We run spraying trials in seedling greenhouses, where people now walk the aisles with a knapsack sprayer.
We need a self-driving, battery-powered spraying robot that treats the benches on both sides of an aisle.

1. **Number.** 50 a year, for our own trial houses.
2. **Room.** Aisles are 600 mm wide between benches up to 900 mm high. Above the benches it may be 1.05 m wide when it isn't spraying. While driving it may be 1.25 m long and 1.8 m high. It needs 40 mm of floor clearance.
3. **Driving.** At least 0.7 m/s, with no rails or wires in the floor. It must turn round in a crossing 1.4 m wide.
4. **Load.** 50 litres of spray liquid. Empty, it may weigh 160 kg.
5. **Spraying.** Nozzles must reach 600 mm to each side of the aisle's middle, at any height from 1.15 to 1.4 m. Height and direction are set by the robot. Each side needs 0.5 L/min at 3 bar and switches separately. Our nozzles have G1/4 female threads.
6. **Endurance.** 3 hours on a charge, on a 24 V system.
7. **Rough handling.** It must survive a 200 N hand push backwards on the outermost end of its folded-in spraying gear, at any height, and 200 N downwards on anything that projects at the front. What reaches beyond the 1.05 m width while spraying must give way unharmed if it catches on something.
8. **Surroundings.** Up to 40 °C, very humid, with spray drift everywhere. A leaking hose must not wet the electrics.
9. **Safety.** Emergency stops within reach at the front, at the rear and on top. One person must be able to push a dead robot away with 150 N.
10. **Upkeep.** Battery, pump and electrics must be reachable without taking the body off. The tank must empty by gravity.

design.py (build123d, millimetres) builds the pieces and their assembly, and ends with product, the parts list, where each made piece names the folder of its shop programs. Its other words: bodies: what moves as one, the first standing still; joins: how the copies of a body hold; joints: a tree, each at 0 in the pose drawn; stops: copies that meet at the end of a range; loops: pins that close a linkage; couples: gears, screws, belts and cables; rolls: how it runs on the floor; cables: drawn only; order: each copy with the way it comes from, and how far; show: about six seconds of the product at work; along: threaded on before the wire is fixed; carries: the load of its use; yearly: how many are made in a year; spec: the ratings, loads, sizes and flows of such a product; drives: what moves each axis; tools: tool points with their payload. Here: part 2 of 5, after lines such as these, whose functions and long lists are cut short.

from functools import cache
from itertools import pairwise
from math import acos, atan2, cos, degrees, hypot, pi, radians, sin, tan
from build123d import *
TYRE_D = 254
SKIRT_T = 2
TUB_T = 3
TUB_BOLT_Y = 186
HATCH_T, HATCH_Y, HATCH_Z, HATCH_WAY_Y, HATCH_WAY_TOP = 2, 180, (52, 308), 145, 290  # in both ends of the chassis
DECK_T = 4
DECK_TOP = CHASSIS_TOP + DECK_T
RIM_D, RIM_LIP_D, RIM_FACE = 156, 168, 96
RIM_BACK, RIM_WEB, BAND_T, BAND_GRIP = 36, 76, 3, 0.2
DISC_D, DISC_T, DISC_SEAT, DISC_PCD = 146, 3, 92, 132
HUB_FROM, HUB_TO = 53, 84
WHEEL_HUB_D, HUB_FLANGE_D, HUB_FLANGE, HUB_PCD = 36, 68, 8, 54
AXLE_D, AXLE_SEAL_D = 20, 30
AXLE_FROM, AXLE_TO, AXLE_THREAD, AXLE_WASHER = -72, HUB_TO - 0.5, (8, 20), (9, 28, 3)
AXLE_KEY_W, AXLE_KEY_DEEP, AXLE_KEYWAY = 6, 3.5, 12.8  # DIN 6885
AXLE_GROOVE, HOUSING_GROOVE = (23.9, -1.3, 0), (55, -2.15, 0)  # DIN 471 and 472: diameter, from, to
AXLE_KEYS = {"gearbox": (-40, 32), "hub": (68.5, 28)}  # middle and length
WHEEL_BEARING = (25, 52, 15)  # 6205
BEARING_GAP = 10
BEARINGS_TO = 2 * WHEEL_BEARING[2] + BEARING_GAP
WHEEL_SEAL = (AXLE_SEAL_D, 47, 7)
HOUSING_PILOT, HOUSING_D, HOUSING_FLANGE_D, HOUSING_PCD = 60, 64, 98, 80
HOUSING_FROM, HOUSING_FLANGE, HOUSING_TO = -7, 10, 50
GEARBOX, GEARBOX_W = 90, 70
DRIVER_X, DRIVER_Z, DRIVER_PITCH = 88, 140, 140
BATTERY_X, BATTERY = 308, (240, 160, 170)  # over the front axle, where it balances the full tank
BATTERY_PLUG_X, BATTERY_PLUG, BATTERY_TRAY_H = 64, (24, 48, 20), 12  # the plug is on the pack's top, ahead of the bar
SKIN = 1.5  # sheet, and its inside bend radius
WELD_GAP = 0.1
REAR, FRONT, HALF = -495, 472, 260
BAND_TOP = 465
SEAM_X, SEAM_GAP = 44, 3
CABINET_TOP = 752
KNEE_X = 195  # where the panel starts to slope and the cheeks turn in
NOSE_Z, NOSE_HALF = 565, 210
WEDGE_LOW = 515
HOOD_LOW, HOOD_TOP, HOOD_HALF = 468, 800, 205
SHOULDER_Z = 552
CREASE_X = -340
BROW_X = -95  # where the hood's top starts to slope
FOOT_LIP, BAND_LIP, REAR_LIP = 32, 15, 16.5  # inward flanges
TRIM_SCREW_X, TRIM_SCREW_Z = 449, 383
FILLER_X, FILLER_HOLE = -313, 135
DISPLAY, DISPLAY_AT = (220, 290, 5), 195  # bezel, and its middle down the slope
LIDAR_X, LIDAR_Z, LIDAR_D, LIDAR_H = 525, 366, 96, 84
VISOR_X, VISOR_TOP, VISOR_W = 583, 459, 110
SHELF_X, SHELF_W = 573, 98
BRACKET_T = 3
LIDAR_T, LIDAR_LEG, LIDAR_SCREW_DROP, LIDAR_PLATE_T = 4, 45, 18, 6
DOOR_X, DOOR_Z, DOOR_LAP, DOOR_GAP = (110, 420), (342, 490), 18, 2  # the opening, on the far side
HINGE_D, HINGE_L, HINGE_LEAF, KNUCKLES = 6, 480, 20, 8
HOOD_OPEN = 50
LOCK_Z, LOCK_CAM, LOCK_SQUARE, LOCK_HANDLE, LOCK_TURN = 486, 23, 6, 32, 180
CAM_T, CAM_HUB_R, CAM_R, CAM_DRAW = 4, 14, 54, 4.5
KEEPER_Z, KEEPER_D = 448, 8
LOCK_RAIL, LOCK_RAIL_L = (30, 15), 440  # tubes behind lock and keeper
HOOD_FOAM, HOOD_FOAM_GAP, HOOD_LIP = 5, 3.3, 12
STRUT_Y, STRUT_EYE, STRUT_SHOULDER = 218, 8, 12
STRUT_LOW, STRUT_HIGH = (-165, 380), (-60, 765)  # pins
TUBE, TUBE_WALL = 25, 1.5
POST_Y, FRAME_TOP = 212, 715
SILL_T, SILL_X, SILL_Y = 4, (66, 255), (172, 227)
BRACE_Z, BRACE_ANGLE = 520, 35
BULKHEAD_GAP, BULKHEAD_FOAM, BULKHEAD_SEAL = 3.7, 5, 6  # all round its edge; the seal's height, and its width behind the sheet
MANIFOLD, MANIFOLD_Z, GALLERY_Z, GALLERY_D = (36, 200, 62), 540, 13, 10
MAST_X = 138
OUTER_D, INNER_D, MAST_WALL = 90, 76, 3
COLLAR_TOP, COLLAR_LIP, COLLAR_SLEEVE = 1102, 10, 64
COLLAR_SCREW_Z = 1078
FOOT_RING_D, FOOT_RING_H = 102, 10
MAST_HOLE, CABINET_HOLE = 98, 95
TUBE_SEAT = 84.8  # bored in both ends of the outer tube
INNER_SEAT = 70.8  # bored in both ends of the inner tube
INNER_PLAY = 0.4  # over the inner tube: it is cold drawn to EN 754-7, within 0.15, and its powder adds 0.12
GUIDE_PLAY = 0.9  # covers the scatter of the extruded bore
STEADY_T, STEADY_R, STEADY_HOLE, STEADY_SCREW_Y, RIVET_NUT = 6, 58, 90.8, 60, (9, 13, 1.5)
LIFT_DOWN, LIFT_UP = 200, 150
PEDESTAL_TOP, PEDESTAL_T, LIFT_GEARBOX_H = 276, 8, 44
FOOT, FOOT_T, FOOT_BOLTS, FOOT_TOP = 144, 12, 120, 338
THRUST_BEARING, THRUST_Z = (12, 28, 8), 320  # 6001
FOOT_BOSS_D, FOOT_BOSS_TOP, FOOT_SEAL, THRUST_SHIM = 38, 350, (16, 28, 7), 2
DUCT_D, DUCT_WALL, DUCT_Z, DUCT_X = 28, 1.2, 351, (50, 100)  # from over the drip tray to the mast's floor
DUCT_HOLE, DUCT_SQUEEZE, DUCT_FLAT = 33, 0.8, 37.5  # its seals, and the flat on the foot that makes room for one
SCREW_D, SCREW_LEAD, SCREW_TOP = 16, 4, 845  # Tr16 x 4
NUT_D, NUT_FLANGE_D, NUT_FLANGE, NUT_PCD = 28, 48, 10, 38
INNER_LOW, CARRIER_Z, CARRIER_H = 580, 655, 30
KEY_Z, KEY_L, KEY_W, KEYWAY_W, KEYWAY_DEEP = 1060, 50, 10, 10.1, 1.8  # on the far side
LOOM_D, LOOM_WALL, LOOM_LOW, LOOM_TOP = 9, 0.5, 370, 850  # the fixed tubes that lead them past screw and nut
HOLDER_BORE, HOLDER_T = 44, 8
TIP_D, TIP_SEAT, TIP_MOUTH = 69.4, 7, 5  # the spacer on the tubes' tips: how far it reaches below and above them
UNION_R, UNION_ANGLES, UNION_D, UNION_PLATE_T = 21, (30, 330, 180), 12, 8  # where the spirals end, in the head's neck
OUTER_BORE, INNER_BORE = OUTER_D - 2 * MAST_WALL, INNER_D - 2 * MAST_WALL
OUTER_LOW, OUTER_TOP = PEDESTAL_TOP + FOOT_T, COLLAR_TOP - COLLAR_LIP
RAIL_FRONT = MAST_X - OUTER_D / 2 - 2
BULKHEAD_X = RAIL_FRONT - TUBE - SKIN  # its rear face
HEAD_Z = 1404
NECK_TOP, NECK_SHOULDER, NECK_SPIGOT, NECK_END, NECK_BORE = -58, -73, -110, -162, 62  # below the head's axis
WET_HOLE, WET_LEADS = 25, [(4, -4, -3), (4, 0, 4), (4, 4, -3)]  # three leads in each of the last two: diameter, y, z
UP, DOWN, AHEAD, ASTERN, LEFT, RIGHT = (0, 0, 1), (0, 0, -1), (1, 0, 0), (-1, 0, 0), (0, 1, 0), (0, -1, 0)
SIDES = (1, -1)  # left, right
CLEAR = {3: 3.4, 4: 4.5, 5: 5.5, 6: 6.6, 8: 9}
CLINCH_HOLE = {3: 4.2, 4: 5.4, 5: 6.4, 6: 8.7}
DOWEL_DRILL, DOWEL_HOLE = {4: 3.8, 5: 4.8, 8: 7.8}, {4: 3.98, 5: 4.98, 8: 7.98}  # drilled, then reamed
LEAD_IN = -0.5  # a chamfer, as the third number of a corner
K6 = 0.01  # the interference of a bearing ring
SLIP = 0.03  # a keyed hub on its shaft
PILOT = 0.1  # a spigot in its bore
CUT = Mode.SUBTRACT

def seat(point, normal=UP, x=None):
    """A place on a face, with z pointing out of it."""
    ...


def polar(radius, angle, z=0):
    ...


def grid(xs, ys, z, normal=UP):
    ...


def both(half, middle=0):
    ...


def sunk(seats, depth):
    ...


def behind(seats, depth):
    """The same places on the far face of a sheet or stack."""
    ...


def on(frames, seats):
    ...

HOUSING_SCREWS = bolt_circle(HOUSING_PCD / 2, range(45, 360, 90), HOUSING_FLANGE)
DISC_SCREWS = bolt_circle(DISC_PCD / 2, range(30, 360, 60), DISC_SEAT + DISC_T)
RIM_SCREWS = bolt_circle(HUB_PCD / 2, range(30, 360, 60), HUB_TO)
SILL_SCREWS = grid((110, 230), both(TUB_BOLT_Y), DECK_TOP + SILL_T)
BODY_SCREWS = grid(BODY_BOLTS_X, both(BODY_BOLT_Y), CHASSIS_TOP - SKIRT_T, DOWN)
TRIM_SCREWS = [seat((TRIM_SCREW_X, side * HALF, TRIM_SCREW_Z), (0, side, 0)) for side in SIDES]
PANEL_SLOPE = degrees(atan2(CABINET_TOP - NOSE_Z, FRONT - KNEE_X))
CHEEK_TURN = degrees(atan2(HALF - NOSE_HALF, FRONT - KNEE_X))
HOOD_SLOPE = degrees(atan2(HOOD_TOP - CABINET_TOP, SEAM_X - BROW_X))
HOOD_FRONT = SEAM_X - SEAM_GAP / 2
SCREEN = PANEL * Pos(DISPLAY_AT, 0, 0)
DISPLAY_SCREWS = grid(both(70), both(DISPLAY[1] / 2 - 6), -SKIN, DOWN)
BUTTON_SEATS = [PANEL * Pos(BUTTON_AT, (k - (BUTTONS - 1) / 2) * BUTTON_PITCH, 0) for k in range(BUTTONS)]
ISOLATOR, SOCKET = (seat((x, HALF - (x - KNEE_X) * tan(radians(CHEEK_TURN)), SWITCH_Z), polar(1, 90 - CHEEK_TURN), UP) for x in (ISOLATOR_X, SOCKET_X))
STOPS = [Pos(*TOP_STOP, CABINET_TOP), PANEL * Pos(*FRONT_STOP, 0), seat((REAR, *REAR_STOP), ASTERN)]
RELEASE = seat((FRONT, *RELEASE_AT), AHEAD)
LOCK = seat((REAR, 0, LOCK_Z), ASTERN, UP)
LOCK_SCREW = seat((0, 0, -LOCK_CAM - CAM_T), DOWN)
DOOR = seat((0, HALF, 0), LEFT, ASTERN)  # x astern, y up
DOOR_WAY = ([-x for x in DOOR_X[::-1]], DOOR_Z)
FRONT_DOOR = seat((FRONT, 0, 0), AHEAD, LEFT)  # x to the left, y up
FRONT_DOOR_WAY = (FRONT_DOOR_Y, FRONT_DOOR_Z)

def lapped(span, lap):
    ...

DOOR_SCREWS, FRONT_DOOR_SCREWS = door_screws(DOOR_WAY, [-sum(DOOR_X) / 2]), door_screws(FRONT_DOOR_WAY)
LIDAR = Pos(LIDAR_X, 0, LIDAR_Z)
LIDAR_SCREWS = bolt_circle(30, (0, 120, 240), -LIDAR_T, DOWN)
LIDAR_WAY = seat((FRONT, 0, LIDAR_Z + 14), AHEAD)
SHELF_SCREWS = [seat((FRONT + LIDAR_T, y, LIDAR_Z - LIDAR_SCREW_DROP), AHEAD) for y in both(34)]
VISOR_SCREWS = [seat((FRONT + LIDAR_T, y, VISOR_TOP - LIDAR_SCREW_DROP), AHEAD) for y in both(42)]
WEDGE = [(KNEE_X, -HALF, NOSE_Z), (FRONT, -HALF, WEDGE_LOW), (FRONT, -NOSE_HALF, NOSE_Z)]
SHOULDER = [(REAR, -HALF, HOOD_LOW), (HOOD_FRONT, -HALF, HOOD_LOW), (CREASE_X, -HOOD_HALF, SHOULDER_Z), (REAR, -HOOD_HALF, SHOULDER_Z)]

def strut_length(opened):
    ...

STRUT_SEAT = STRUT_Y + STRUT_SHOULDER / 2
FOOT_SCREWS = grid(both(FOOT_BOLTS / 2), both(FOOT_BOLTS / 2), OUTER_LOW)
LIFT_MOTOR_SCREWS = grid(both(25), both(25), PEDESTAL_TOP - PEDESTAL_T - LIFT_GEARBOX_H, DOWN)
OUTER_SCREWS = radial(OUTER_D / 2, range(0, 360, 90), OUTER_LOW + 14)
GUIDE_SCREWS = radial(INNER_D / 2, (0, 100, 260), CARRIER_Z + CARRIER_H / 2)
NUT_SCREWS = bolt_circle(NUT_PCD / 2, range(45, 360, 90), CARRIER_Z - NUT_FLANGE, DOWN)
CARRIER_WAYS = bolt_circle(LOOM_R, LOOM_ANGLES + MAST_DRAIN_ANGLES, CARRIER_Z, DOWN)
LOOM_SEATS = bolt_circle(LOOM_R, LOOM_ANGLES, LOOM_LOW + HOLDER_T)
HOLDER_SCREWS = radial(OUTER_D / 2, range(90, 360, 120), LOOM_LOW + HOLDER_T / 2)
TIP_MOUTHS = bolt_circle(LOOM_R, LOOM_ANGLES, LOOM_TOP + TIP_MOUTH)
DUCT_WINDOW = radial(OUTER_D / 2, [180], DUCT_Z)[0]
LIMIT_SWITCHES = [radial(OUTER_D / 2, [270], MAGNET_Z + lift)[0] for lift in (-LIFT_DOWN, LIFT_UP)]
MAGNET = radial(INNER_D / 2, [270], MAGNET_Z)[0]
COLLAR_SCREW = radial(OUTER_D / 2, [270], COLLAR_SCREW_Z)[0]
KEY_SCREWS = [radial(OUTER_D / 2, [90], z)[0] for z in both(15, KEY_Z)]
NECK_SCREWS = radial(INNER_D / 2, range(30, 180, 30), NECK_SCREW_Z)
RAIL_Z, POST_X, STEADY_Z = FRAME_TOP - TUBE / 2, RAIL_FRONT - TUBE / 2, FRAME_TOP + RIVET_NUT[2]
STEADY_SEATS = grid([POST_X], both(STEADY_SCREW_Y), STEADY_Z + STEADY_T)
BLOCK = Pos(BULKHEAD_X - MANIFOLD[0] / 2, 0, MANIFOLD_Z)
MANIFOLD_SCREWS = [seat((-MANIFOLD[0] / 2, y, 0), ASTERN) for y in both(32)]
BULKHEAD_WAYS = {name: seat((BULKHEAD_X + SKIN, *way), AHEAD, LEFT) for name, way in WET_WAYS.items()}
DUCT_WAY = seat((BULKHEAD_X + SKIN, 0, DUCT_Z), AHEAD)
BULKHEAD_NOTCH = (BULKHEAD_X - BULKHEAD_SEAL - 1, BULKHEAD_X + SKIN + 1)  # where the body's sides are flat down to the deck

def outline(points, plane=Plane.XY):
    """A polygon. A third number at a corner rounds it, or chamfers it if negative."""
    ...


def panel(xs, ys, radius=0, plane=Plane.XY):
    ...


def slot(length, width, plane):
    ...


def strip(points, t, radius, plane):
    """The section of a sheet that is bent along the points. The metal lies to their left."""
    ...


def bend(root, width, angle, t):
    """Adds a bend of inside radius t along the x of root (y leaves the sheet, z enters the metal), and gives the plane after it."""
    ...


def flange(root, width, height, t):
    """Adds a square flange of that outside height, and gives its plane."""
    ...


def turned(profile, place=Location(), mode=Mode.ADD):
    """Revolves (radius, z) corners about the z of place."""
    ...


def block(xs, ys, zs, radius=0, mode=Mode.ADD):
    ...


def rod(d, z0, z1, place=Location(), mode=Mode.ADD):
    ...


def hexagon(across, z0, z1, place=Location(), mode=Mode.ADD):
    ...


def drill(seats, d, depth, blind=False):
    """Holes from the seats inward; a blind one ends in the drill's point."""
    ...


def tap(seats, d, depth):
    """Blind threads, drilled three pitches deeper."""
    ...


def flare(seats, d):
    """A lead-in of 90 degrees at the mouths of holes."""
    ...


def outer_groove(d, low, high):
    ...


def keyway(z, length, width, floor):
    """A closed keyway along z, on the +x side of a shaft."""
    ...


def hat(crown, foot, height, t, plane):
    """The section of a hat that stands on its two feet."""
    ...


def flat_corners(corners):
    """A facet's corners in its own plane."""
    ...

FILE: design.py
# ================================================================ wheels


def make_axle():
    r, seat_r, collar = AXLE_D / 2 - SLIP / 2, WHEEL_BEARING[0] / 2 + K6 / 2, AXLE_SEAL_D / 2
    with BuildPart() as axle:
        turned([(0, AXLE_FROM), (r, AXLE_FROM, -1), (r, -6), (seat_r, -6, -1), (seat_r, BEARINGS_TO), (collar, BEARINGS_TO, -1),
                (collar, HUB_FROM, LEAD_IN), (r, HUB_FROM), (r, AXLE_TO, LEAD_IN), (0, AXLE_TO)])
        outer_groove(*AXLE_GROOVE)
        tap([Pos(0, 0, AXLE_TO)], *AXLE_THREAD)
        for middle, length in AXLE_KEYS.values():
            keyway(middle, length, AXLE_KEY_W, AXLE_D / 2 - AXLE_KEY_DEEP)
    return axle.part


def make_bearing_housing():
    bore, seal = WHEEL_BEARING[1] / 2, WHEEL_SEAL[1] / 2
    with BuildPart() as housing:
        turned([(bore, HOUSING_FROM, LEAD_IN), (HOUSING_PILOT / 2, HOUSING_FROM, LEAD_IN), (HOUSING_PILOT / 2, 0), (HOUSING_FLANGE_D / 2, 0, LEAD_IN),
                (HOUSING_FLANGE_D / 2, HOUSING_FLANGE, LEAD_IN),
                (HOUSING_D / 2, HOUSING_FLANGE, 2), (HOUSING_D / 2, HOUSING_TO, -1), (seal, HOUSING_TO, LEAD_IN), (seal, BEARINGS_TO),
                (bore, BEARINGS_TO)])
        rod(*HOUSING_GROOVE, mode=CUT)
        drill(HOUSING_SCREWS, CLEAR[6], HOUSING_FLANGE)
    return housing.part


def spacer(bore, outside, length):
    with BuildPart() as ring:
        turned([(bore / 2, 0), (outside / 2, 0, -0.3), (outside / 2, length, -0.3), (bore / 2, length)])
    return ring.part


def make_inner_spacer():
    return spacer(WHEEL_BEARING[0] + 0.2, 31, BEARING_GAP)


def make_outer_spacer():
    return spacer(46, WHEEL_BEARING[1] - 0.2, BEARING_GAP)


RIM_THREADS = (sunk(DISC_SCREWS, DISC_T), 5, 10)
RIM_HOLES = (RIM_SCREWS, CLEAR[6], HUB_TO - RIM_WEB)
FLANGE_THREADS = (sunk(RIM_SCREWS, HUB_TO - RIM_WEB), 6, HUB_FLANGE)


def make_wheel_hub():
    """Steel, because the key presses its flank with 104 MPa in a skid turn, and with 145 at the drive's peak."""
    bore, r, flange_r, back = AXLE_D / 2, WHEEL_HUB_D / 2, HUB_FLANGE_D / 2, RIM_WEB - HUB_FLANGE
    with BuildPart() as hub:
        turned([(bore, HUB_FROM, LEAD_IN), (r, HUB_FROM, LEAD_IN), (r, back, 2), (flange_r, back, LEAD_IN), (flange_r, RIM_WEB, LEAD_IN),
                (r - PILOT / 2, RIM_WEB), (r - PILOT / 2, HUB_TO, LEAD_IN), (bore, HUB_TO, LEAD_IN)])
        block((0, AXLE_KEYWAY), both(AXLE_KEY_W / 2), (HUB_FROM, HUB_TO), mode=CUT)
        drill(*FLANGE_THREADS)
    return hub.part


def make_rim():
    bore, barrel, seat_r, recess = WHEEL_HUB_D / 2, RIM_D / 2 - 4, (RIM_D + BAND_GRIP) / 2, DISC_D / 2 + 2
    with BuildPart() as rim:
        turned([(bore, RIM_WEB, LEAD_IN), (barrel, RIM_WEB, 3), (barrel, RIM_BACK, LEAD_IN), (seat_r, RIM_BACK, -1.5), (seat_r, DISC_SEAT),
                (RIM_LIP_D / 2, DISC_SEAT, LEAD_IN), (RIM_LIP_D / 2, RIM_FACE, -1), (recess, RIM_FACE, LEAD_IN), (recess, DISC_SEAT),
                (59, DISC_SEAT, LEAD_IN), (59, HUB_TO, 3), (bore, HUB_TO, LEAD_IN)])
        drill(*RIM_HOLES)
        tap(*RIM_THREADS)
    return rim.part


def make_wheel_disc():
    with BuildPart() as disc:
        rod(DISC_D, DISC_SEAT, DISC_SEAT + DISC_T)
        drill(DISC_SCREWS, CLEAR[5], DISC_T)
    return disc.part


def make_tyre_band():
    """The tyre's steel band. It is pressed on to the waxed rim; a worn tyre is pressed off, and the rim used again."""
    bore, r = RIM_D / 2, RIM_D / 2 + BAND_T
    with BuildPart() as band:
        turned([(bore, RIM_BACK), (r, RIM_BACK), (r, DISC_SEAT), (bore, DISC_SEAT, LEAD_IN)])
    return band.part


def make_tyre():
    """Band tyre, 254 x 68, with a block tread."""
    bore, bead, crown = RIM_D / 2 + BAND_T, RIM_LIP_D / 2 + 0.2, TYRE_D / 2
    with BuildPart() as tyre:
        turned([(bore, RIM_BACK), (bead, RIM_BACK), (100, 31, 40), (crown, 38, 16), (crown, 94, 16), (100, 101, 40), (bead, RIM_FACE),
                (bead, DISC_SEAT),
                (bore, DISC_SEAT)])
        for z in both(7, 66):
            turned([(crown - 4, z - 1.5), (crown + 1, z - 1.5), (crown + 1, z + 1.5), (crown - 4, z + 1.5)], mode=CUT)
        for side in SIDES:
            with Locations(*[Rot(0, 0, angle + 3 * side) * Pos(crown, 0, 66 + side * 24) * Rot(25, -side * 22, 0) for angle in range(0, 360, 12)]):
                Box(14, 6, 32, mode=CUT)
    return tyre.part


DRIVE_MID, CROWN_D = -TUB_T - GEARBOX_W / 2, 62
DRIVE_AXIS = seat((GEARBOX / 2, 0, DRIVE_MID), AHEAD, UP)


def make_drive_gearbox():
    with BuildPart() as case:
        block(both(GEARBOX / 2), both(GEARBOX / 2), (-TUB_T - GEARBOX_W, -TUB_T), 12)
        rod(58, 0, 14, DRIVE_AXIS)
        rod(HOUSING_PILOT + PILOT, -8, 0, mode=CUT)
        rod(30.2, -80, 0, mode=CUT)
        rod(CROWN_D + 0.2, DRIVE_MID - 7.1, DRIVE_MID + 7.1, mode=CUT)
        drill(sunk(HOUSING_SCREWS, HOUSING_FLANGE + TUB_T), 6, 14)
    return case.part


def make_drive_motor():  # 60 mm flange, with brake and encoder
    with BuildPart() as motor:
        extrude(outline([(x, y, -6) for x, y in ((-30, -30), (30, -30), (30, 30), (-30, 30))], Plane(DRIVE_AXIS).offset(14)), 75)
        rod(58, 89, 122, DRIVE_AXIS)  # brake
        rod(50, 122, 146, DRIVE_AXIS)  # encoder
        block((108, 128), both(38), both(9, DRIVE_MID), 2)  # plugs
        rod(10, DRIVE_MID - 31, DRIVE_MID, Pos(150, 0, 0))
        extrude(slot(64, 12, Plane((176, 0, DRIVE_MID - 34))), 3)  # the brake's hand release, which latches; the hatch opens on it
    return motor.part


def make_drive_output():
    with BuildPart() as sleeve:
        turned([(AXLE_D / 2, AXLE_FROM - 1), (15, AXLE_FROM - 1), (15, DRIVE_MID - 7), (CROWN_D / 2, DRIVE_MID - 7), (CROWN_D / 2, DRIVE_MID + 7),
                (15, DRIVE_MID + 7), (15, -9), (AXLE_D / 2, -9, LEAD_IN)])
        block((0, AXLE_KEYWAY), both(AXLE_KEY_W / 2), (AXLE_FROM - 1, 0), mode=CUT)
    return sleeve.part


def make_servo_driver():
    with BuildPart() as driver:
        block(both(DRIVER_PITCH / 2 + 6), both(42), (0, 3), 3)
        block(both(DRIVER_PITCH / 2 - 8), both(40), (3, 30), 2)
        block(both(50), both(46), (10, 22))  # plugs
        drill(grid(both(DRIVER_PITCH / 2), [0], 3), CLEAR[4], 3)
    return driver.part


def make_battery():
    with BuildPart() as battery:
        block(both(BATTERY[0] / 2), both(BATTERY[1] / 2), (0, BATTERY[2]))
        fillet(battery.edges(), 5)
        front, (length, width, high) = BATTERY[0] / 2, BATTERY_PLUG
        block(both(length / 2, BATTERY_PLUG_X), both(width / 2), (BATTERY[2], BATTERY[2] + high), 3)  # power plug in its socket
        block((front, front + 26), both(55), (110, 120), 4)  # handle
        block((front, front + 20), both(47), (110, 120), mode=CUT)
    return battery.part


# ================================================================ body


def mitre(angle):
    """How far each of two facets stands back from their corner, which the weld fills."""
    return SKIN * tan(radians(angle / 2))


def under_wedge(x):
    return x, WEDGE_LOW + (FRONT - x) * (NOSE_Z - WEDGE_LOW) / (FRONT - KNEE_X) - mitre(45) - WELD_GAP


def body_side():
    """The right side: band, cabinet side and cheek, with flanges along the deck and under the hood.

    At the bulkhead the foot flange stops, and only the flat wall slides down the soaped seal. The bend reliefs are closed with seam sealer.
    """
    r, x0, x1 = 2 * SKIN, REAR + SKIN + WELD_GAP, FRONT - SKIN - WELD_GAP
    knee, top, seam = KNEE_X - r * tan(radians(CHEEK_TURN / 2)), CABINET_TOP - SKIN - WELD_GAP, SEAM_X + SEAM_GAP / 2
    lip_from, lip_to, foot_to = x0 + 2, HOOD_FRONT, TRIM_SCREW_X - 18
    with BuildPart() as side:
        face = [(x0, DECK_TOP + r), (foot_to, DECK_TOP + r), (foot_to, DECK_TOP + r + SKIN), (foot_to + SKIN, DECK_TOP + r + SKIN),
                (foot_to + SKIN, DECK_TOP), (x1, DECK_TOP), under_wedge(x1),
                under_wedge(knee - SKIN), (knee - SKIN, NOSE_Z + 1), (knee, NOSE_Z + 1), (knee, top - 0.3), (knee - 1, top), (seam, top),
                (seam, BAND_TOP - r - SKIN), (lip_to, BAND_TOP - r - SKIN),
                (lip_to, BAND_TOP - r), (x0, BAND_TOP - r)]
        extrude(outline(face, Plane.XZ.offset(HALF)), -SKIN)
        reliefs = lapped(BULKHEAD_NOTCH, SKIN)
        block(reliefs, (-HALF, SKIN - HALF), (DECK_TOP, DECK_TOP + r + SKIN), mode=CUT)
        block(BULKHEAD_NOTCH, (-HALF, SKIN - HALF), (DECK_TOP, DECK_TOP + r + SKIN))
        for start, end in ((lip_from, reliefs[0]), (reliefs[1], foot_to)):
            flange(Plane((start, -HALF, DECK_TOP + r), x_dir=AHEAD, z_dir=LEFT), end - start, FOOT_LIP, SKIN)
        flange(Plane((lip_to, -HALF, BAND_TOP - r), x_dir=ASTERN, z_dir=LEFT), lip_to - lip_from, BAND_LIP, SKIN)
        high = top - 0.3 - NOSE_Z - 1
        cheek = bend(Plane((knee, -HALF, NOSE_Z + 1), x_dir=UP, z_dir=LEFT), high, CHEEK_TURN, SKIN)
        fall = tan(radians(PANEL_SLOPE)) * cos(radians(CHEEK_TURN))
        start = high - 0.3
        extrude(outline([(0, 0), (start, 0), (2, (start - 2) / fall), (-0.9, (start - 2) / fall), (-0.9, 6)], cheek), SKIN)
        drill(behind(BODY_SCREWS, SKIRT_T + DECK_T + SKIN), CLINCH_HOLE[6], SKIN)
        drill(TRIM_SCREWS, CLEAR[5], SKIN)
    return side.part


def doorway(place, way, screws):
    extrude(panel(*way, 6, Plane(place)), -SKIN, mode=CUT)
    drill(on([place], sunk(screws, DOOR_GAP + HATCH_T)), CLINCH_HOLE[5], SKIN)


def make_body_side_right():
    return body_side()


def make_body_side_left():
    with BuildPart() as side:
        add(mirror(body_side(), Plane.XZ, mode=Mode.PRIVATE))
        drill([ISOLATOR, SOCKET], 22.3, SKIN)
        doorway(DOOR, DOOR_WAY, DOOR_SCREWS)
    return side.part


def door_blank(way, screws, zs):
    block(lapped(way[0], DOOR_LAP), lapped(way[1], DOOR_LAP), zs, 8)
    drill(screws, CLEAR[5], DOOR_GAP + HATCH_T)


def make_service_door():
    """Opens on the fuses, the safety relay and the controller, and on the plugs of all that the body carries."""
    with BuildPart() as door:
        door_blank(DOOR_WAY, DOOR_SCREWS, (DOOR_GAP, DOOR_GAP + HATCH_T))
    return door.part


def make_front_door():
    """Opens on the computer, the converter, the contactor and the limit switches."""
    with BuildPart() as door:
        door_blank(FRONT_DOOR_WAY, FRONT_DOOR_SCREWS, (DOOR_GAP, DOOR_GAP + HATCH_T))
    return door.part


def door_seal(way, screws):  # 3 mm foam, drawn squeezed to 2
    with BuildPart() as seal:
        door_blank(way, screws, (0, DOOR_GAP))
        block(*way, (0, DOOR_GAP), 6, CUT)
    return seal.part


def make_body_wedge():
    tip, low, high = flat_corners(WEDGE)
    back, across = mitre(45), (high - low).normalized()
    with BuildPart() as wedge:
        low, high = (p - Vector(SKIN + WELD_GAP, 0) for p in (low, high))
        start = 3 * high.X / high.Y + 3
        extrude(outline([(start, back), (low.X + back * across.X, back), (high.X, high.Y - 0.6), (start, start * high.Y / high.X - 0.3)]), SKIN)
    return wedge.part


def make_body_front():
    """Front wall, control panel and cabinet top."""
    with BuildPart() as front:
        section = strip([(FRONT, DECK_TOP), (FRONT, NOSE_Z), (KNEE_X, CABINET_TOP), (SEAM_X + HINGE_D / 2 + 0.5, CABINET_TOP)], SKIN, SKIN, Plane.XZ)
        extrude(section, HALF, both=True)
        for side in SIDES:
            plan = [(KNEE_X, side * HALF), (FRONT, side * NOSE_HALF), (FRONT + 5, side * NOSE_HALF), (FRONT + 5, side * HALF)]
            extrude(outline(plan, Plane.XY.offset(NOSE_Z - 2)), CABINET_TOP, mode=CUT)
            nose = [(side * HALF, WEDGE_LOW), (side * HALF, NOSE_Z - 2), (side * NOSE_HALF, NOSE_Z - 2)]
            extrude(outline(nose, Plane.YZ.offset(FRONT)), -5, mode=CUT)
        drill([Pos(MAST_X, 0, CABINET_TOP)], CABINET_HOLE, SKIN)
        drill(BUTTON_SEATS, 19.2, SKIN)
        extrude(panel(both(DISPLAY[0] / 2 - 11), both(DISPLAY[1] / 2 - 11), 3, Plane(SCREEN)), -SKIN, mode=CUT)
        drill(on([SCREEN], DISPLAY_SCREWS), CLEAR[3], SKIN)
        drill(sunk(SHELF_SCREWS + VISOR_SCREWS, LIDAR_T), CLEAR[5], SKIN)
        drill([LIDAR_WAY], 16, SKIN)
        drill([*STOPS[:2], RELEASE], 22.3, SKIN)
        doorway(FRONT_DOOR, FRONT_DOOR_WAY, FRONT_DOOR_SCREWS)
    return front.part


def make_body_rear():
    r, lip_half = 2 * SKIN, HALF - BAND_LIP - 0.5
    with BuildPart() as rear:
        extrude(panel(both(HALF), (DECK_TOP, BAND_TOP - r), plane=Plane.YZ.offset(REAR)), SKIN)
        for side in SIDES:  # bend reliefs
            block((REAR, REAR + SKIN), (side * lip_half, side * (lip_half + SKIN)), (BAND_TOP - r - SKIN, BAND_TOP), mode=CUT)
        flange(Plane((REAR, -lip_half, BAND_TOP - r), x_dir=LEFT, z_dir=AHEAD), 2 * lip_half, REAR_LIP, SKIN)
    return rear.part


def hood_line(x):
    """The height of the hood's slope."""
    return CABINET_TOP + (SEAM_X - x) * tan(radians(HOOD_SLOPE))


def make_hood_top():
    """Slope, top and rear wall."""
    edge = SEAM_X - HINGE_D / 2 - 0.5
    with BuildPart() as top:
        section = strip([(edge, hood_line(edge)), (BROW_X, HOOD_TOP), (REAR, HOOD_TOP), (REAR, HOOD_LOW)], SKIN, SKIN, Plane.XZ)
        extrude(section, HALF, both=True)
        for side in SIDES:
            plan = [(REAR - 5, side * HOOD_HALF), (CREASE_X, side * HOOD_HALF), (HOOD_FRONT, side * HALF), (REAR - 5, side * HALF)]
            extrude(outline(plan, Plane.XY.offset(SHOULDER_Z)), HOOD_TOP, mode=CUT)
            shoulder = [(side * HALF, HOOD_LOW), (side * HALF, SHOULDER_Z), (side * HOOD_HALF, SHOULDER_Z)]
            extrude(outline(shoulder, Plane.YZ.offset(REAR)), 5, mode=CUT)
        drill([Pos(FILLER_X, 0, HOOD_TOP)], FILLER_HOLE, SKIN)
        drill([LOCK], 19.2, SKIN)
        drill(STOPS[2:], 22.3, SKIN)
    return top.part


def hood_side():
    x0, top = REAR + SKIN + WELD_GAP, HOOD_TOP - SKIN - WELD_GAP
    end = HOOD_FRONT - HINGE_D / 2 + 1
    with BuildPart() as side:
        plan = strip([(x0, -HOOD_HALF), (CREASE_X, -HOOD_HALF), (HOOD_FRONT, -HALF)], SKIN, SKIN, Plane.XY.offset(HOOD_LOW))
        extrude(plan, HOOD_TOP - HOOD_LOW)
        under = SKIN / cos(radians(HOOD_SLOPE)) + WELD_GAP
        view = [(x0, SHOULDER_Z + WELD_GAP), (CREASE_X, SHOULDER_Z + WELD_GAP), (SEAM_X, HOOD_LOW), (SEAM_X, hood_line(end) - under - 3),
                (end, hood_line(end) - under), (BROW_X - 0.3, top), (x0, top, -1.2)]
        extrude(outline(view, Plane.XZ), HALF + 5, mode=Mode.INTERSECT)
    return side.part


def make_hood_side_right():
    return hood_side()


def make_hood_side_left():
    with BuildPart() as side:
        add(mirror(hood_side(), Plane.XZ, mode=Mode.PRIVATE))
    return side.part


def make_hood_shoulder():
    _, tip, crease, high = flat_corners(SHOULDER)
    x0, blunt = SKIN + WELD_GAP, 2
    with BuildPart() as shoulder:
        end = tip.X - blunt * (tip.X - crease.X) / crease.Y
        extrude(outline([(x0, 0), (end - 2, 0), (end - 2, blunt), (crease.X, crease.Y), (x0, high.Y)]), SKIN)
    return shoulder.part


LIP_Z = BAND_TOP + HOOD_FOAM_GAP
LIP_HALF = HALF - 3.1
LIP_X = REAR + SKIN + WELD_GAP + HOOD_LIP / 2

HOOD_LIPS = [*[Pos(LIP_X + HOOD_LIP / 2 + WELD_GAP + LIP_HALF, y, LIP_Z) for y in both(LIP_HALF - HOOD_LIP / 2)],
             Pos(LIP_X, 0, LIP_Z) * Rot(0, 0, 90)]


def make_hood_lip():
    """Stiffens and blunts the hood's lower edge, and presses on the seal."""
    with BuildPart() as lip:
        block(both(LIP_HALF), both(HOOD_LIP / 2), (0, SKIN))
    return lip.part


def make_hood_seal():
    front, rear, half = HOOD_FRONT - 12, REAR + 0.5, HALF - 4
    with BuildPart() as seal:
        extrude(strip([(front, half), (rear, half), (rear, -half), (front, -half)], 10, 2, Plane.XY.offset(BAND_TOP)), HOOD_FOAM)
    return seal.part


def hinge_leaf(fixed):
    """One leaf of the piano hinge, lying toward +x under the sheet; the fixed one carries the pin."""
    along, knuckle = seat((0, -HINGE_L / 2, 0), LEFT), HINGE_L / KNUCKLES
    with BuildPart() as leaf:
        block((HINGE_D / 2 + 0.3, HINGE_LEAF), both(HINGE_L / 2), (-2 * SKIN, -SKIN))
        for y in (k * knuckle for k in range(0, KNUCKLES, 2)):
            rod(HINGE_D, y + 0.1, y + knuckle - 0.1, along)
            block((1, HINGE_D), (y + 0.1 - HINGE_L / 2, y + knuckle - 0.1 - HINGE_L / 2), (-2 * SKIN, -SKIN - 0.2))
        rod(3 if fixed else 3.1, 0, HINGE_L, along, Mode.ADD if fixed else CUT)
    return leaf.part


RAIL_MIDDLE = seat((0, LOCK_RAIL[1] / 2, LOCK_RAIL_L / 2), LEFT)
LOCK_BARREL, LOCK_HOLE = LOCK_CAM - 2, 19.5


def lock_rail(hole):
    """A closed section along the rear wall, so that the lock's pull doesn't bend the sheet."""
    with BuildPart() as rail:
        box_tube(LOCK_RAIL_L, *LOCK_RAIL)
        drill([RAIL_MIDDLE], hole, LOCK_RAIL[1])
    return rail.part


def make_hood_rail():
    return lock_rail(LOCK_HOLE)


def make_keeper_rail():
    return lock_rail(DOWEL_HOLE[KEEPER_D])


def make_lock_body():
    with BuildPart() as body:
        turned([(6.05, -LOCK_BARREL), (9.5, -LOCK_BARREL), (9.5, 0), (15, 0), (15, 6, -1.5), (6.05, 6)])
    return body.part


def make_lock_plug():
    with BuildPart() as plug:
        turned([(0, -LOCK_CAM), (6, -LOCK_CAM), (6, 6.1), (11, 6.1), (11, LOCK_HANDLE, -1), (0, LOCK_HANDLE)])
        block(both(7), both(45), (LOCK_HANDLE - 13, LOCK_HANDLE - 1), 6)
        block(both(LOCK_SQUARE / 2), both(LOCK_SQUARE / 2), (-LOCK_CAM - CAM_T, -LOCK_CAM))
        block(both(4), both(0.8), (LOCK_HANDLE - 6, LOCK_HANDLE), mode=CUT)
        drill([LOCK_SCREW], 4, 10)
    return plug.part


def make_lock_cam():
    """A hook that passes under the keeper pin. Its ramp draws the hood on to the seal, with 3 N m at the handle, and ends in a dwell."""
    keeper, r = LOCK_Z - KEEPER_Z, KEEPER_D / 2
    shut, root, back, dwell, tip = keeper + r, polar(CAM_HUB_R, 163), 155, 195, 275
    with BuildPart() as cam:
        with BuildSketch(Plane.XY.offset(-LOCK_CAM)):
            with BuildLine():
                Line(polar(CAM_HUB_R, 90), polar(CAM_R, back))
                ThreePointArc(*[polar(CAM_R, angle) for angle in (back, dwell, tip - 3)])
                Line(polar(CAM_R, tip - 3), polar(shut + CAM_DRAW, tip))
                ThreePointArc(polar(shut + CAM_DRAW, tip), polar(shut + CAM_DRAW / 2, (dwell + tip) / 2), polar(shut, dwell))
                RadiusArc(polar(shut, dwell), (-shut, 0), shut)
                RadiusArc((-shut, 0), (-keeper, r), r)
                Line((-keeper, r), root)
                ThreePointArc(root, polar(CAM_HUB_R, 270), polar(CAM_HUB_R, 90))
            make_face()
            Rectangle(LOCK_SQUARE + 0.2, LOCK_SQUARE + 0.2, mode=CUT)
        extrude(amount=CAM_T, dir=DOWN)
    return cam.part


def make_strut_bracket():
    high = HALF - SKIN - STRUT_SEAT
    with BuildPart() as bracket:
        extrude(hat(30, 50, high, BRACKET_T, Plane((0, 0, -high), x_dir=AHEAD, z_dir=RIGHT)), 12, both=True)
        drill([Location()], 6, BRACKET_T)
    return bracket.part


def make_strut_lug():
    def under(x):
        return hood_line(STRUT_HIGH[0] + x) - SKIN / cos(radians(HOOD_SLOPE)) - STRUT_HIGH[1] - WELD_GAP

    with BuildPart() as lug:
        extrude(outline([(-11, -11, 6), (11, -11, 6), (25, under(25)), (-25, under(-25))]), BRACKET_T)
        drill([Pos(0, 0, BRACKET_T)], 6, BRACKET_T)
    return lug.part


def strut_eye(z):
    across = seat((0, 0, z), AHEAD)
    rod(16, -5, 5, across)
    rod(STRUT_EYE + 0.1, -5, 5, across, CUT)


# The struts stand rod down. Open, they lift with 33 N m against the hood's 22 (25 on a slope of 10 degrees); 40 N at its edge shuts it.
STRUT_MOUTH = strut_length(0) - 255
STRUT_STROKE = strut_length(HOOD_OPEN) - strut_length(0)
PISTON_Z = STRUT_MOUTH + 12 + STRUT_STROKE


def make_strut_tube():
    eye = strut_length(0)
    with BuildPart() as tube:
        turned([(0, eye - 7), (4, eye - 7), (4, eye - 18), (9, eye - 20), (9, STRUT_MOUTH, -1), (4.05, STRUT_MOUTH), (4.05, STRUT_MOUTH + 12),
                (8, STRUT_MOUTH + 12), (8, eye - 26), (0, eye - 26)])
        strut_eye(eye)
    return tube.part


def make_strut_rod():
    with BuildPart() as piston:
        rod(15.9, PISTON_Z, PISTON_Z + 8)
        rod(8, 6, PISTON_Z)
        strut_eye(0)
    return piston.part


def make_strut_pin():
    """ISO 7379 shoulder screw, 8 x 12, M6."""
    r, head = STRUT_EYE / 2, STRUT_SHOULDER + 5.5
    with BuildPart() as pin:
        turned([(0, -11), (3, -11, LEAD_IN), (3, 0), (r, 0), (r, STRUT_SHOULDER), (6.5, STRUT_SHOULDER), (6.5, head, LEAD_IN), (0, head)])
        hexagon(4, head - 3.3, head, mode=CUT)
    return pin.part


def lidar_bracket(top, reach, width, corner, screws):
    with BuildPart() as bracket:
        extrude(strip([(reach, top), (FRONT, top), (FRONT, top - LIDAR_LEG)], LIDAR_T, LIDAR_T, Plane.XZ), width / 2, both=True)
        fillet(bracket.edges().filter_by(Axis.Z).group_by(Axis.X)[-1], corner)
        drill(screws, CLEAR[5], LIDAR_T)
    return bracket.part


def make_lidar_shelf():
    with BuildPart() as shelf:
        add(lidar_bracket(LIDAR_Z, SHELF_X, SHELF_W, 12, SHELF_SCREWS))
        drill(on([LIDAR], LIDAR_SCREWS), CLEAR[4], LIDAR_T)
    return shelf.part


def make_lidar_visor():
    return lidar_bracket(VISOR_TOP, VISOR_X, VISOR_W, 10, VISOR_SCREWS)


LIDAR_THREADS = (sunk(SHELF_SCREWS + VISOR_SCREWS, LIDAR_T + SKIN), 5, LIDAR_PLATE_T)


def make_lidar_plate():
    """Backs the front wall where shelf and visor are screwed on."""
    with BuildPart() as plate:
        extrude(panel(both(VISOR_W / 2), (LIDAR_Z - LIDAR_LEG, VISOR_TOP), 6, Plane.YZ.offset(FRONT - SKIN)), -LIDAR_PLATE_T)
        drill([LIDAR_WAY], 40, SKIN + LIDAR_PLATE_T)
        drill(*LIDAR_THREADS)
    return plate.part


def make_lidar_base():
    with BuildPart() as base:
        turned([(0, 0), (LIDAR_D / 2, 0, -1), (LIDAR_D / 2, 17), (0, 17)])
        drill(sunk(LIDAR_SCREWS, LIDAR_T), 4, 9)
    return base.part


def make_lidar_window():
    with BuildPart() as window:
        rod(LIDAR_D - 1, 17, 53)
    return window.part


def make_lidar_cap():
    with BuildPart() as cap:
        turned([(0, 53), (LIDAR_D / 2, 53), (LIDAR_D / 2, LIDAR_H, 5), (0, LIDAR_H)])
    return cap.part


def make_display_case():
    length, width, high = DISPLAY
    with BuildPart() as case:
        block(both(length / 2), both(width / 2), (0, high), 8)
        block(both(length / 2 - 12), both(width / 2 - 12), (-38, 0), 3)
        block(both(length / 2 - 17), both(width / 2 - 21), (high - 2, high), mode=CUT)
        block(both(length / 2 - 13.5), both(width / 2 - 17.5), (high - 2, high - 0.5), mode=CUT)
        drill(sunk(DISPLAY_SCREWS, SKIN), 3, high - 0.3)
    return case.part


def make_display_glass():
    length, width, high = DISPLAY
    with BuildPart() as glass:
        block(both(length / 2 - 15), both(width / 2 - 19), (high - 2, high - 0.8))
    return glass.part


def make_push_button():
    with BuildPart() as button:
        turned([(0, -32), (8, -32), (8, -18), (9.5, -18), (9.5, 0), (11, 0), (11, 2, -1), (7.5, 2), (7.5, 1), (7, 1), (7, 3.5, 0.8), (0, 3.5)])
    return button.part


def panel_switch(front):
    """A 22 mm panel device with that profile in front of the panel."""
    with BuildPart() as device:
        turned([(0, -40), (9.5, -40), (9.5, -14), (11, -14), (11, 0), *front])
    return device.part


def make_stop_button():
    return panel_switch([(15, 0), (15, 10), (10, 12), (10, 18), (20, 18), (20, 29, 8), (0, 29)])


def make_isolator():
    with BuildPart() as isolator:
        add(panel_switch([(22, 0), (22, 8, 2), (0, 8)]))
        block(both(20), both(5), (8, 26), 4)
    return isolator.part


def make_release_switch():
    with BuildPart() as switch:
        add(panel_switch([(15, 0), (15, 6), (11, 8), (11, 14, 1), (0, 14)]))
        block(both(4), both(0.8), (8, 14), mode=CUT)
    return switch.part


def make_charge_socket():
    return panel_switch([(15, 0), (15, 3), (13, 3), (13, 14, 2), (0, 14)])


# ================================================================ frame


def box_tube(length, width=TUBE, height=TUBE):
    extrude(panel(both(width / 2), both(height / 2), 2 * TUBE_WALL), length)
    extrude(panel(both(width / 2 - TUBE_WALL), both(height / 2 - TUBE_WALL), TUBE_WALL), length, mode=CUT)


POST_LOW = DECK_TOP + SILL_T
POST_L, RAIL_L = FRAME_TOP - TUBE - POST_LOW, 2 * POST_Y + TUBE
BRACE_L = (BRACE_Z - POST_LOW) / cos(radians(BRACE_ANGLE))
BRACES = [Pos(RAIL_FRONT + BRACE_L * sin(radians(BRACE_ANGLE)), y, POST_LOW) * Rot(0, -BRACE_ANGLE, 0) for y in both(POST_Y)]
RAIL_HOLES = ([seat((0, TUBE / 2, z), LEFT) for z in both(STEADY_SCREW_Y, RAIL_L / 2)], RIVET_NUT[0], 2 * TUBE_WALL)


def make_frame_post():
    with BuildPart() as post:
        box_tube(POST_L)
    return post.part


def make_frame_rail():
    with BuildPart() as rail:
        box_tube(RAIL_L)
        drill(*RAIL_HOLES)
    return rail.part


def make_frame_brace():
    low, high = (TUBE * tan(radians(angle)) for angle in (BRACE_ANGLE, 90 - BRACE_ANGLE))
    with BuildPart() as brace:
        view = outline([(-TUBE, low), (TUBE, -low), (TUBE, BRACE_L + high), (-TUBE, BRACE_L - high)], Plane.XZ)
        extrude(view, TUBE, both=True)
        block(both(TUBE / 2), both(TUBE / 2), (-low, BRACE_L + high), 2 * TUBE_WALL, Mode.INTERSECT)
        block(both(TUBE / 2 - TUBE_WALL), both(TUBE / 2 - TUBE_WALL), (-low, BRACE_L + high), TUBE_WALL, CUT)
    return brace.part


def make_frame_sill():
    with BuildPart() as sill:
        block(SILL_X, SILL_Y, (-SILL_T / 2, SILL_T / 2), 4)
        drill([Pos(p.position.X, TUB_BOLT_Y, SILL_T / 2) for p in SILL_SCREWS[::2]], CLEAR[6], SILL_T)
    return sill.part


def cabinet_section(inset, x):
    half, low, top = HALF - SKIN - inset, DECK_TOP + inset, CABINET_TOP - SKIN - inset
    return panel((-half, half), (low, top), 3, Plane.YZ.offset(x))


def make_bulkhead():
    """Parts the wet bay from the electrics, from wall to wall and from deck to top."""
    with BuildPart() as bulkhead:
        extrude(cabinet_section(BULKHEAD_GAP, BULKHEAD_X), SKIN)
        drill(sunk(on([BLOCK], MANIFOLD_SCREWS), MANIFOLD[0]), CLINCH_HOLE[5], SKIN)
        drill(BULKHEAD_WAYS.values(), WET_HOLE, SKIN)
        drill([DUCT_WAY], DUCT_HOLE, SKIN)
    return bulkhead.part


def make_bulkhead_seal():
    """A sponge edge profile, stuck on by its leg. Deck and body squeeze it by a quarter."""
    rear = BULKHEAD_X - BULKHEAD_SEAL
    with BuildPart() as seal:
        extrude(cabinet_section(BULKHEAD_GAP - BULKHEAD_FOAM, rear), BULKHEAD_SEAL + SKIN)
        extrude(cabinet_section(BULKHEAD_GAP, BULKHEAD_X), SKIN, mode=CUT)
        extrude(cabinet_section(BULKHEAD_GAP, rear), BULKHEAD_SEAL - 2, mode=CUT)
        extrude(cabinet_section(BULKHEAD_GAP + 5, rear), BULKHEAD_SEAL, mode=CUT)
        block((rear, SEAM_X + HINGE_LEAF), both(HINGE_L / 2), (CABINET_TOP - 2 * SKIN, CABINET_TOP), mode=CUT)
    return seal.part


def make_mast_steady():
    """Holds the mast upright without squeezing it. Its wide screw holes let it be set to the tube."""
    rear, half = POST_X - TUBE / 2 + 1, STEADY_SCREW_Y + 14
    with BuildPart() as steady:
        half_plan = [(rear, half, 5), (RAIL_FRONT + 4, half, 20), (MAST_X + STEADY_R, STEADY_R - 8, 48)]
        extrude(outline([*half_plan, *[(x, -y, r) for x, y, r in half_plan[::-1]]], Plane.XY.offset(STEADY_Z)), STEADY_T)
        drill([Pos(MAST_X, 0, STEADY_Z + STEADY_T)], STEADY_HOLE, STEADY_T)
        drill(STEADY_SEATS, 8.5, STEADY_T)
    return steady.part


def make_rivet_nut():
    """Blind rivet nut M6, before its neck is upset."""
    hole, head, high = RIVET_NUT
    with BuildPart() as nut:
        turned([(3, -14), (hole / 2, -14, LEAD_IN), (hole / 2, 0), (head / 2, 0), (head / 2, high), (3.3, high), (3.3, -6), (3, -6)])
    return nut.part


# ================================================================ mast

THRUST_TOP = THRUST_Z + 2 * THRUST_BEARING[2]
FOOT_WELL, FOOT_GROOVE = 24, (29.4, 1.3)  # DIN 472
NUT_WELL, NUT_SEAT = 32, THRUST_Z - THRUST_SHIM  # room for an 18 mm socket on the thrust nut
SEAT_WALL, SEAT_LOW, SEAT_HIGH = (OUTER_D - TUBE_SEAT) / 2, LOOM_LOW + HOLDER_T, OUTER_TOP - COLLAR_SLEEVE - 2
FOOT_THREADS = (sunk(OUTER_SCREWS, SEAT_WALL), 6, 13)
FOOT_FLAT_Z = DUCT_Z - DUCT_HOLE / 2 - 1.5
CARRIER_HOLES, CARRIER_FLARE = (CARRIER_WAYS, LOOM_D + 1, CARRIER_H), 11.5
CARRIER_THREADS = [(sunk(NUT_SCREWS, NUT_FLANGE), 5, 12), (sunk(GUIDE_SCREWS, (INNER_D - INNER_SEAT) / 2), 5, 11)]
HOLDER_HOLES, HOLDER_THREADS = (LOOM_SEATS, LOOM_D + 0.1, HOLDER_T), (sunk(HOLDER_SCREWS, SEAT_WALL), 4, 9)
TIP_SEATS = (behind(TIP_MOUTHS, TIP_MOUTH + TIP_SEAT), LOOM_D - 0.1, TIP_SEAT + 0.5)
TIP_HOLES, TIP_FLARE = (TIP_MOUTHS, LOOM_D - 2 * LOOM_WALL, TIP_MOUTH + TIP_SEAT), 10
GUIDE_HOLES = (sunk(GUIDE_SCREWS, -4), 9.6, 6)
MAGNET_HOLE = ([MAGNET], 6.1, 2 * MAST_WALL)


def make_mast_foot():
    """The mast's floor, level with the duct's bore: run-off or a leak passes the sealed boss and leaves by the duct. The spigot is set in sealant."""
    spigot, boss, bore = (TUBE_SEAT - PILOT) / 2, FOOT_BOSS_D / 2, THRUST_BEARING[1] / 2
    with BuildPart() as foot:
        block(both(FOOT / 2), both(FOOT / 2), (PEDESTAL_TOP, OUTER_LOW), 10)
        turned([(0, OUTER_LOW), (spigot, OUTER_LOW), (spigot, FOOT_TOP, LEAD_IN), (boss, FOOT_TOP), (boss, FOOT_BOSS_TOP), (0, FOOT_BOSS_TOP)])
        turned([(0, PEDESTAL_TOP), (NUT_WELL / 2, PEDESTAL_TOP), (NUT_WELL / 2, NUT_SEAT), (FOOT_WELL / 2, NUT_SEAT), (FOOT_WELL / 2, THRUST_Z),
                (bore, THRUST_Z), (bore, FOOT_BOSS_TOP - 0.5), (bore + 0.5, FOOT_BOSS_TOP), (0, FOOT_BOSS_TOP)], mode=CUT)
        rod(FOOT_GROOVE[0], THRUST_TOP, THRUST_TOP + FOOT_GROOVE[1], mode=CUT)
        drill(FOOT_SCREWS, CLEAR[8], FOOT_T)
        tap(*FOOT_THREADS)
        block((-spigot, -DUCT_FLAT), both(spigot), (FOOT_FLAT_Z, FOOT_TOP), mode=CUT)
    return foot.part


def make_hose_duct():
    """Makes the mast's inside part of the wet bay: both hoses and the head's cable pass through it, and 420 mm2 stay open as the drain."""
    with BuildPart() as duct:
        rod(DUCT_D, *DUCT_X)
        rod(DUCT_D - 2 * DUCT_WALL, *DUCT_X, mode=CUT)
    return duct.part


def make_duct_seal():
    """A rubber pipe-to-tank seal, which follows the tube's wall. The duct swells its bead behind the wall."""
    inside, outside, heights = TUBE_SEAT / 2, OUTER_D / 2, both(DUCT_HOLE, DUCT_Z)
    with BuildPart() as seal:
        for d, radii in ((DUCT_HOLE + 1.5, (inside - 2.5, inside)), (DUCT_HOLE, (inside, outside)), (DUCT_HOLE + 4, (outside, outside + 2.5))):
            with BuildPart():
                rod(d, -DUCT_D / 2, MAST_WALL, DUCT_WINDOW)
                turned([(r, z) for r, way in zip(radii, SIDES) for z in heights[::way]], mode=Mode.INTERSECT)
        rod(DUCT_D - DUCT_SQUEEZE, -DUCT_D, DUCT_D, DUCT_WINDOW, CUT)
    return seal.part


def make_loom_holder():
    """Lies in the outer tube's seat, above the duct and below the inner tube's lowest place. Its wide bore lets liquid down beside the boss."""
    r, bore = (TUBE_SEAT - PILOT) / 2, HOLDER_BORE / 2
    with BuildPart() as holder:
        turned([(bore, LOOM_LOW, LEAD_IN), (r, LOOM_LOW, LEAD_IN), (r, SEAT_LOW, LEAD_IN), (bore, SEAT_LOW, LEAD_IN)])
        drill(*HOLDER_HOLES)
        tap(*HOLDER_THREADS)
    return holder.part


def make_loom_tube():
    """Keeps a hose or the cable off the screw and from under the inner tube's end. The nut carrier slides over it for the whole stroke."""
    with BuildPart() as tube:
        rod(LOOM_D, 0, LOOM_TOP - LOOM_LOW)
        rod(LOOM_D - 2 * LOOM_WALL, 0, LOOM_TOP - LOOM_LOW, mode=CUT)
    return tube.part


def make_tip_spacer():
    """Keeps the three tubes parallel, and gives each a flared mouth. A new hose or cable is drawn in on the end of the old one."""
    r, bore, low, top = TIP_D / 2, HOLDER_BORE / 2 - 2, LOOM_TOP - TIP_SEAT, LOOM_TOP + TIP_MOUTH
    with BuildPart() as ring:
        turned([(bore, low, LEAD_IN), (r, low, -0.3), (r, top, -0.3), (bore, top, LEAD_IN)])
        drill(*TIP_SEATS, blind=True)
        drill(*TIP_HOLES)
        flare(TIP_MOUTHS, TIP_FLARE)
    return ring.part


def coupling(d, ends, lines):
    """A panel union or plug. The head is piped and wired on the bench, and joined to the spirals before it goes on."""
    low, top, r = *ends, UNION_D / 2
    with BuildPart() as sleeve:
        turned([(lines[0] / 2, low), (d / 2, low, -1.5), (d / 2, 0), (r, 0), (r, top, -0.7), (lines[1] / 2, top), (lines[1] / 2, 1), (lines[0] / 2, 0)])
    return sleeve.part


def make_outer_tube():
    r, bore, seat_r = OUTER_D / 2, OUTER_BORE / 2, TUBE_SEAT / 2
    with BuildPart() as tube:
        turned([(seat_r, OUTER_LOW, LEAD_IN), (r, OUTER_LOW), (r, OUTER_TOP), (seat_r, OUTER_TOP, LEAD_IN), (seat_r, SEAT_HIGH),
                (bore, SEAT_HIGH - 2),
                (bore, SEAT_LOW + 2), (seat_r, SEAT_LOW)])
        drill([COLLAR_SCREW], CLEAR[4], 2 * MAST_WALL)
        drill(KEY_SCREWS, CLEAR[5], 2 * MAST_WALL)
        drill(LIMIT_SWITCHES, 8, 2 * MAST_WALL)  # M8 x 1
        drill(OUTER_SCREWS, CLEAR[6], 2 * MAST_WALL)
        drill(HOLDER_SCREWS, CLEAR[4], 2 * MAST_WALL)
        drill([DUCT_WINDOW], DUCT_HOLE, 3 * MAST_WALL)
    return tube.part


INNER_TOP = HEAD_Z + NECK_SHOULDER
KEYWAY_Z, KEYWAY_L = KEY_Z + (LIFT_DOWN - LIFT_UP) / 2, LIFT_DOWN + LIFT_UP + KEY_L  # its ends are the lift's hard stops
TUBE_NECK_SCREWS = on([Pos(0, 0, HEAD_Z)], NECK_SCREWS)
CARRIER_SEAT, NECK_SEAT = CARRIER_Z + CARRIER_H, HEAD_Z + NECK_SPIGOT - 1  # where the bored seats end


def make_inner_tube():
    r, bore, seat_r = INNER_D / 2, INNER_BORE / 2, INNER_SEAT / 2
    with BuildPart() as tube:
        turned([(seat_r, INNER_LOW, -1), (r, INNER_LOW, LEAD_IN), (r, INNER_TOP, LEAD_IN), (seat_r, INNER_TOP, LEAD_IN), (seat_r, NECK_SEAT),
                (bore, NECK_SEAT - 2), (bore, CARRIER_SEAT + 2), (seat_r, CARRIER_SEAT)])
        extrude(slot(KEYWAY_L, KEYWAY_W, Plane((0, INNER_D / 2, KEYWAY_Z), x_dir=UP, z_dir=RIGHT)), KEYWAY_DEEP, mode=CUT)
        drill(GUIDE_SCREWS, CLEAR[5], 2 * MAST_WALL)
        drill(TUBE_NECK_SCREWS, CLEAR[4], 2 * MAST_WALL)
        drill(*MAGNET_HOLE)
    return tube.part


def make_nut_carrier():
    r, bore, top = (INNER_SEAT - PILOT) / 2, (NUT_D + PILOT) / 2, CARRIER_Z + CARRIER_H
    with BuildPart() as carrier:
        turned([(bore, CARRIER_Z, LEAD_IN), (r, CARRIER_Z, LEAD_IN), (r, top, LEAD_IN), (bore, top, LEAD_IN)])
        drill(*CARRIER_HOLES)
        flare(CARRIER_WAYS, CARRIER_FLARE)
        for threads in CARRIER_THREADS:
            tap(*threads)
    return carrier.part


def make_guide_ring():
    r, bore, top = (OUTER_BORE - GUIDE_PLAY) / 2, (INNER_D + INNER_PLAY) / 2, CARRIER_Z + CARRIER_H
    with BuildPart() as ring:
        turned([(bore, CARRIER_Z, LEAD_IN), (r, CARRIER_Z, -1), (r, top, -1), (bore, top, LEAD_IN)])
        drill(*GUIDE_HOLES)
    return ring.part


WIPER = (INNER_D, 84, 4)
KEY_WINDOW, NUT_WINDOW = (KEY_L + 0.2, KEY_W + 0.2), (10, 7.2)  # the second keeps an M4 nut from turning
KEY_TIP, KEY_BACK = INNER_D / 2 - KEYWAY_DEEP + 0.15, 42.1  # from the mast's axis; the back's edges bear on the tube's seat


def make_mast_collar():
    sleeve, bore, low, wiper = (TUBE_SEAT - PILOT) / 2, (INNER_D + INNER_PLAY) / 2, OUTER_TOP - COLLAR_SLEEVE, COLLAR_TOP - WIPER[2]
    with BuildPart() as collar:
        turned([(bore, low, -1), (sleeve, low, LEAD_IN), (sleeve, OUTER_TOP), (OUTER_D / 2, OUTER_TOP), (OUTER_D / 2, COLLAR_TOP, -1),
                (WIPER[1] / 2, COLLAR_TOP, LEAD_IN), (WIPER[1] / 2, wiper), (bore, wiper)])
        extrude(slot(*NUT_WINDOW, Plane((0, -OUTER_D / 2, COLLAR_SCREW_Z), x_dir=UP, z_dir=LEFT)), 10, mode=CUT)
        extrude(slot(*KEY_WINDOW, Plane((0, OUTER_D / 2, KEY_Z), x_dir=UP, z_dir=RIGHT)), 10, mode=CUT)
    return collar.part


def make_foot_ring():
    """V-ring VA-90: it grips the mast, and its lip lies on the cabinet's top. A second one lies on the deck."""
    bore, r, top = OUTER_D / 2 - 1, FOOT_RING_D / 2, CABINET_TOP + FOOT_RING_H  # its free bore is 81
    with BuildPart() as ring:
        turned([(bore, CABINET_TOP + 4), (r - 1.5, CABINET_TOP), (r, CABINET_TOP), (r, top, 3), (bore, top)])
    return ring.part


def make_mast_key():
    """Keeps the inner tube from turning: 200 N at the boom's end presses its flank with 57 MPa."""
    with BuildPart() as key:
        extrude(slot(KEY_L, KEY_W, Plane((0, KEY_TIP, KEY_Z), x_dir=UP, z_dir=LEFT)), KEY_BACK - KEY_TIP)
        drill(KEY_SCREWS, 5, OUTER_D / 2 - KEY_TIP)
    return key.part


LIFT_MOTOR_TOP = PEDESTAL_TOP - PEDESTAL_T
SCREW_END, SCREW_END_D, SCREW_FLAT = LIFT_MOTOR_TOP - 30, 10, 3.5


def make_lead_screw():  # its thread, which starts above the seal's land, is drawn plain
    seat_r = THRUST_BEARING[0] / 2
    with BuildPart() as screw:
        turned([(0, SCREW_END), (SCREW_END_D / 2 - 0.02, SCREW_END, LEAD_IN), (SCREW_END_D / 2 - 0.02, THRUST_Z - 12), (seat_r, THRUST_Z - 12, -0.7),
                (seat_r, THRUST_TOP), (SCREW_D / 2, THRUST_TOP), (SCREW_D / 2, SCREW_TOP, -2), (0, SCREW_TOP)])
        block((SCREW_FLAT - 0.02, 6), both(6), (SCREW_END, PEDESTAL_TOP), mode=CUT)
    return screw.part


def make_lead_nut():
    low, bore = CARRIER_Z - NUT_FLANGE, SCREW_D / 2 + 0.1
    with BuildPart() as nut:
        turned([(bore, low), (NUT_FLANGE_D / 2, low, LEAD_IN), (NUT_FLANGE_D / 2, CARRIER_Z), (NUT_D / 2, CARRIER_Z),
                (NUT_D / 2, CARRIER_Z + 34, LEAD_IN), (bore, CARRIER_Z + 34)])
        drill(NUT_SCREWS, CLEAR[5], NUT_FLANGE)
    return nut.part


LIFT_MOTOR_AXIS = seat((22, 35, LIFT_MOTOR_TOP - 26), LEFT)


def make_lift_motor():
    with BuildPart() as motor:
        block((-35, 44), both(35), (LIFT_MOTOR_TOP - LIFT_GEARBOX_H, LIFT_MOTOR_TOP), 8)
        rod(48, 0, 85, LIFT_MOTOR_AXIS)
        rod(36, 85, 97, LIFT_MOTOR_AXIS)  # Hall encoder
        rod(18.2, LIFT_MOTOR_TOP - LIFT_GEARBOX_H, LIFT_MOTOR_TOP, mode=CUT)
        rod(40.2, LIFT_MOTOR_TOP - 31.1, LIFT_MOTOR_TOP - 20.9, mode=CUT)
        drill(LIFT_MOTOR_SCREWS, CLEAR[5], LIFT_GEARBOX_H)
    return motor.part


def make_lift_output():
    with BuildPart() as sleeve:
        rod(18, LIFT_MOTOR_TOP - LIFT_GEARBOX_H, LIFT_MOTOR_TOP - 1)
        rod(40, LIFT_MOTOR_TOP - 31, LIFT_MOTOR_TOP - 21)  # worm wheel
        rod(SCREW_END_D, LIFT_MOTOR_TOP - LIFT_GEARBOX_H, LIFT_MOTOR_TOP, mode=CUT)
        block((SCREW_FLAT, 6), both(4), (LIFT_MOTOR_TOP - LIFT_GEARBOX_H, LIFT_MOTOR_TOP - 1))
    return sleeve.part


def barrel_sensor(d, tip, length):
    """A threaded barrel that reaches tip below its seat."""
    with BuildPart() as sensor:
        turned([(0, -tip), (d / 2, -tip, -0.3), (d / 2, length - tip - 4), (d / 2 - 0.7, length - tip - 4), (d / 2 - 0.7, length - tip),
                (0, length - tip)])
    return sensor.part
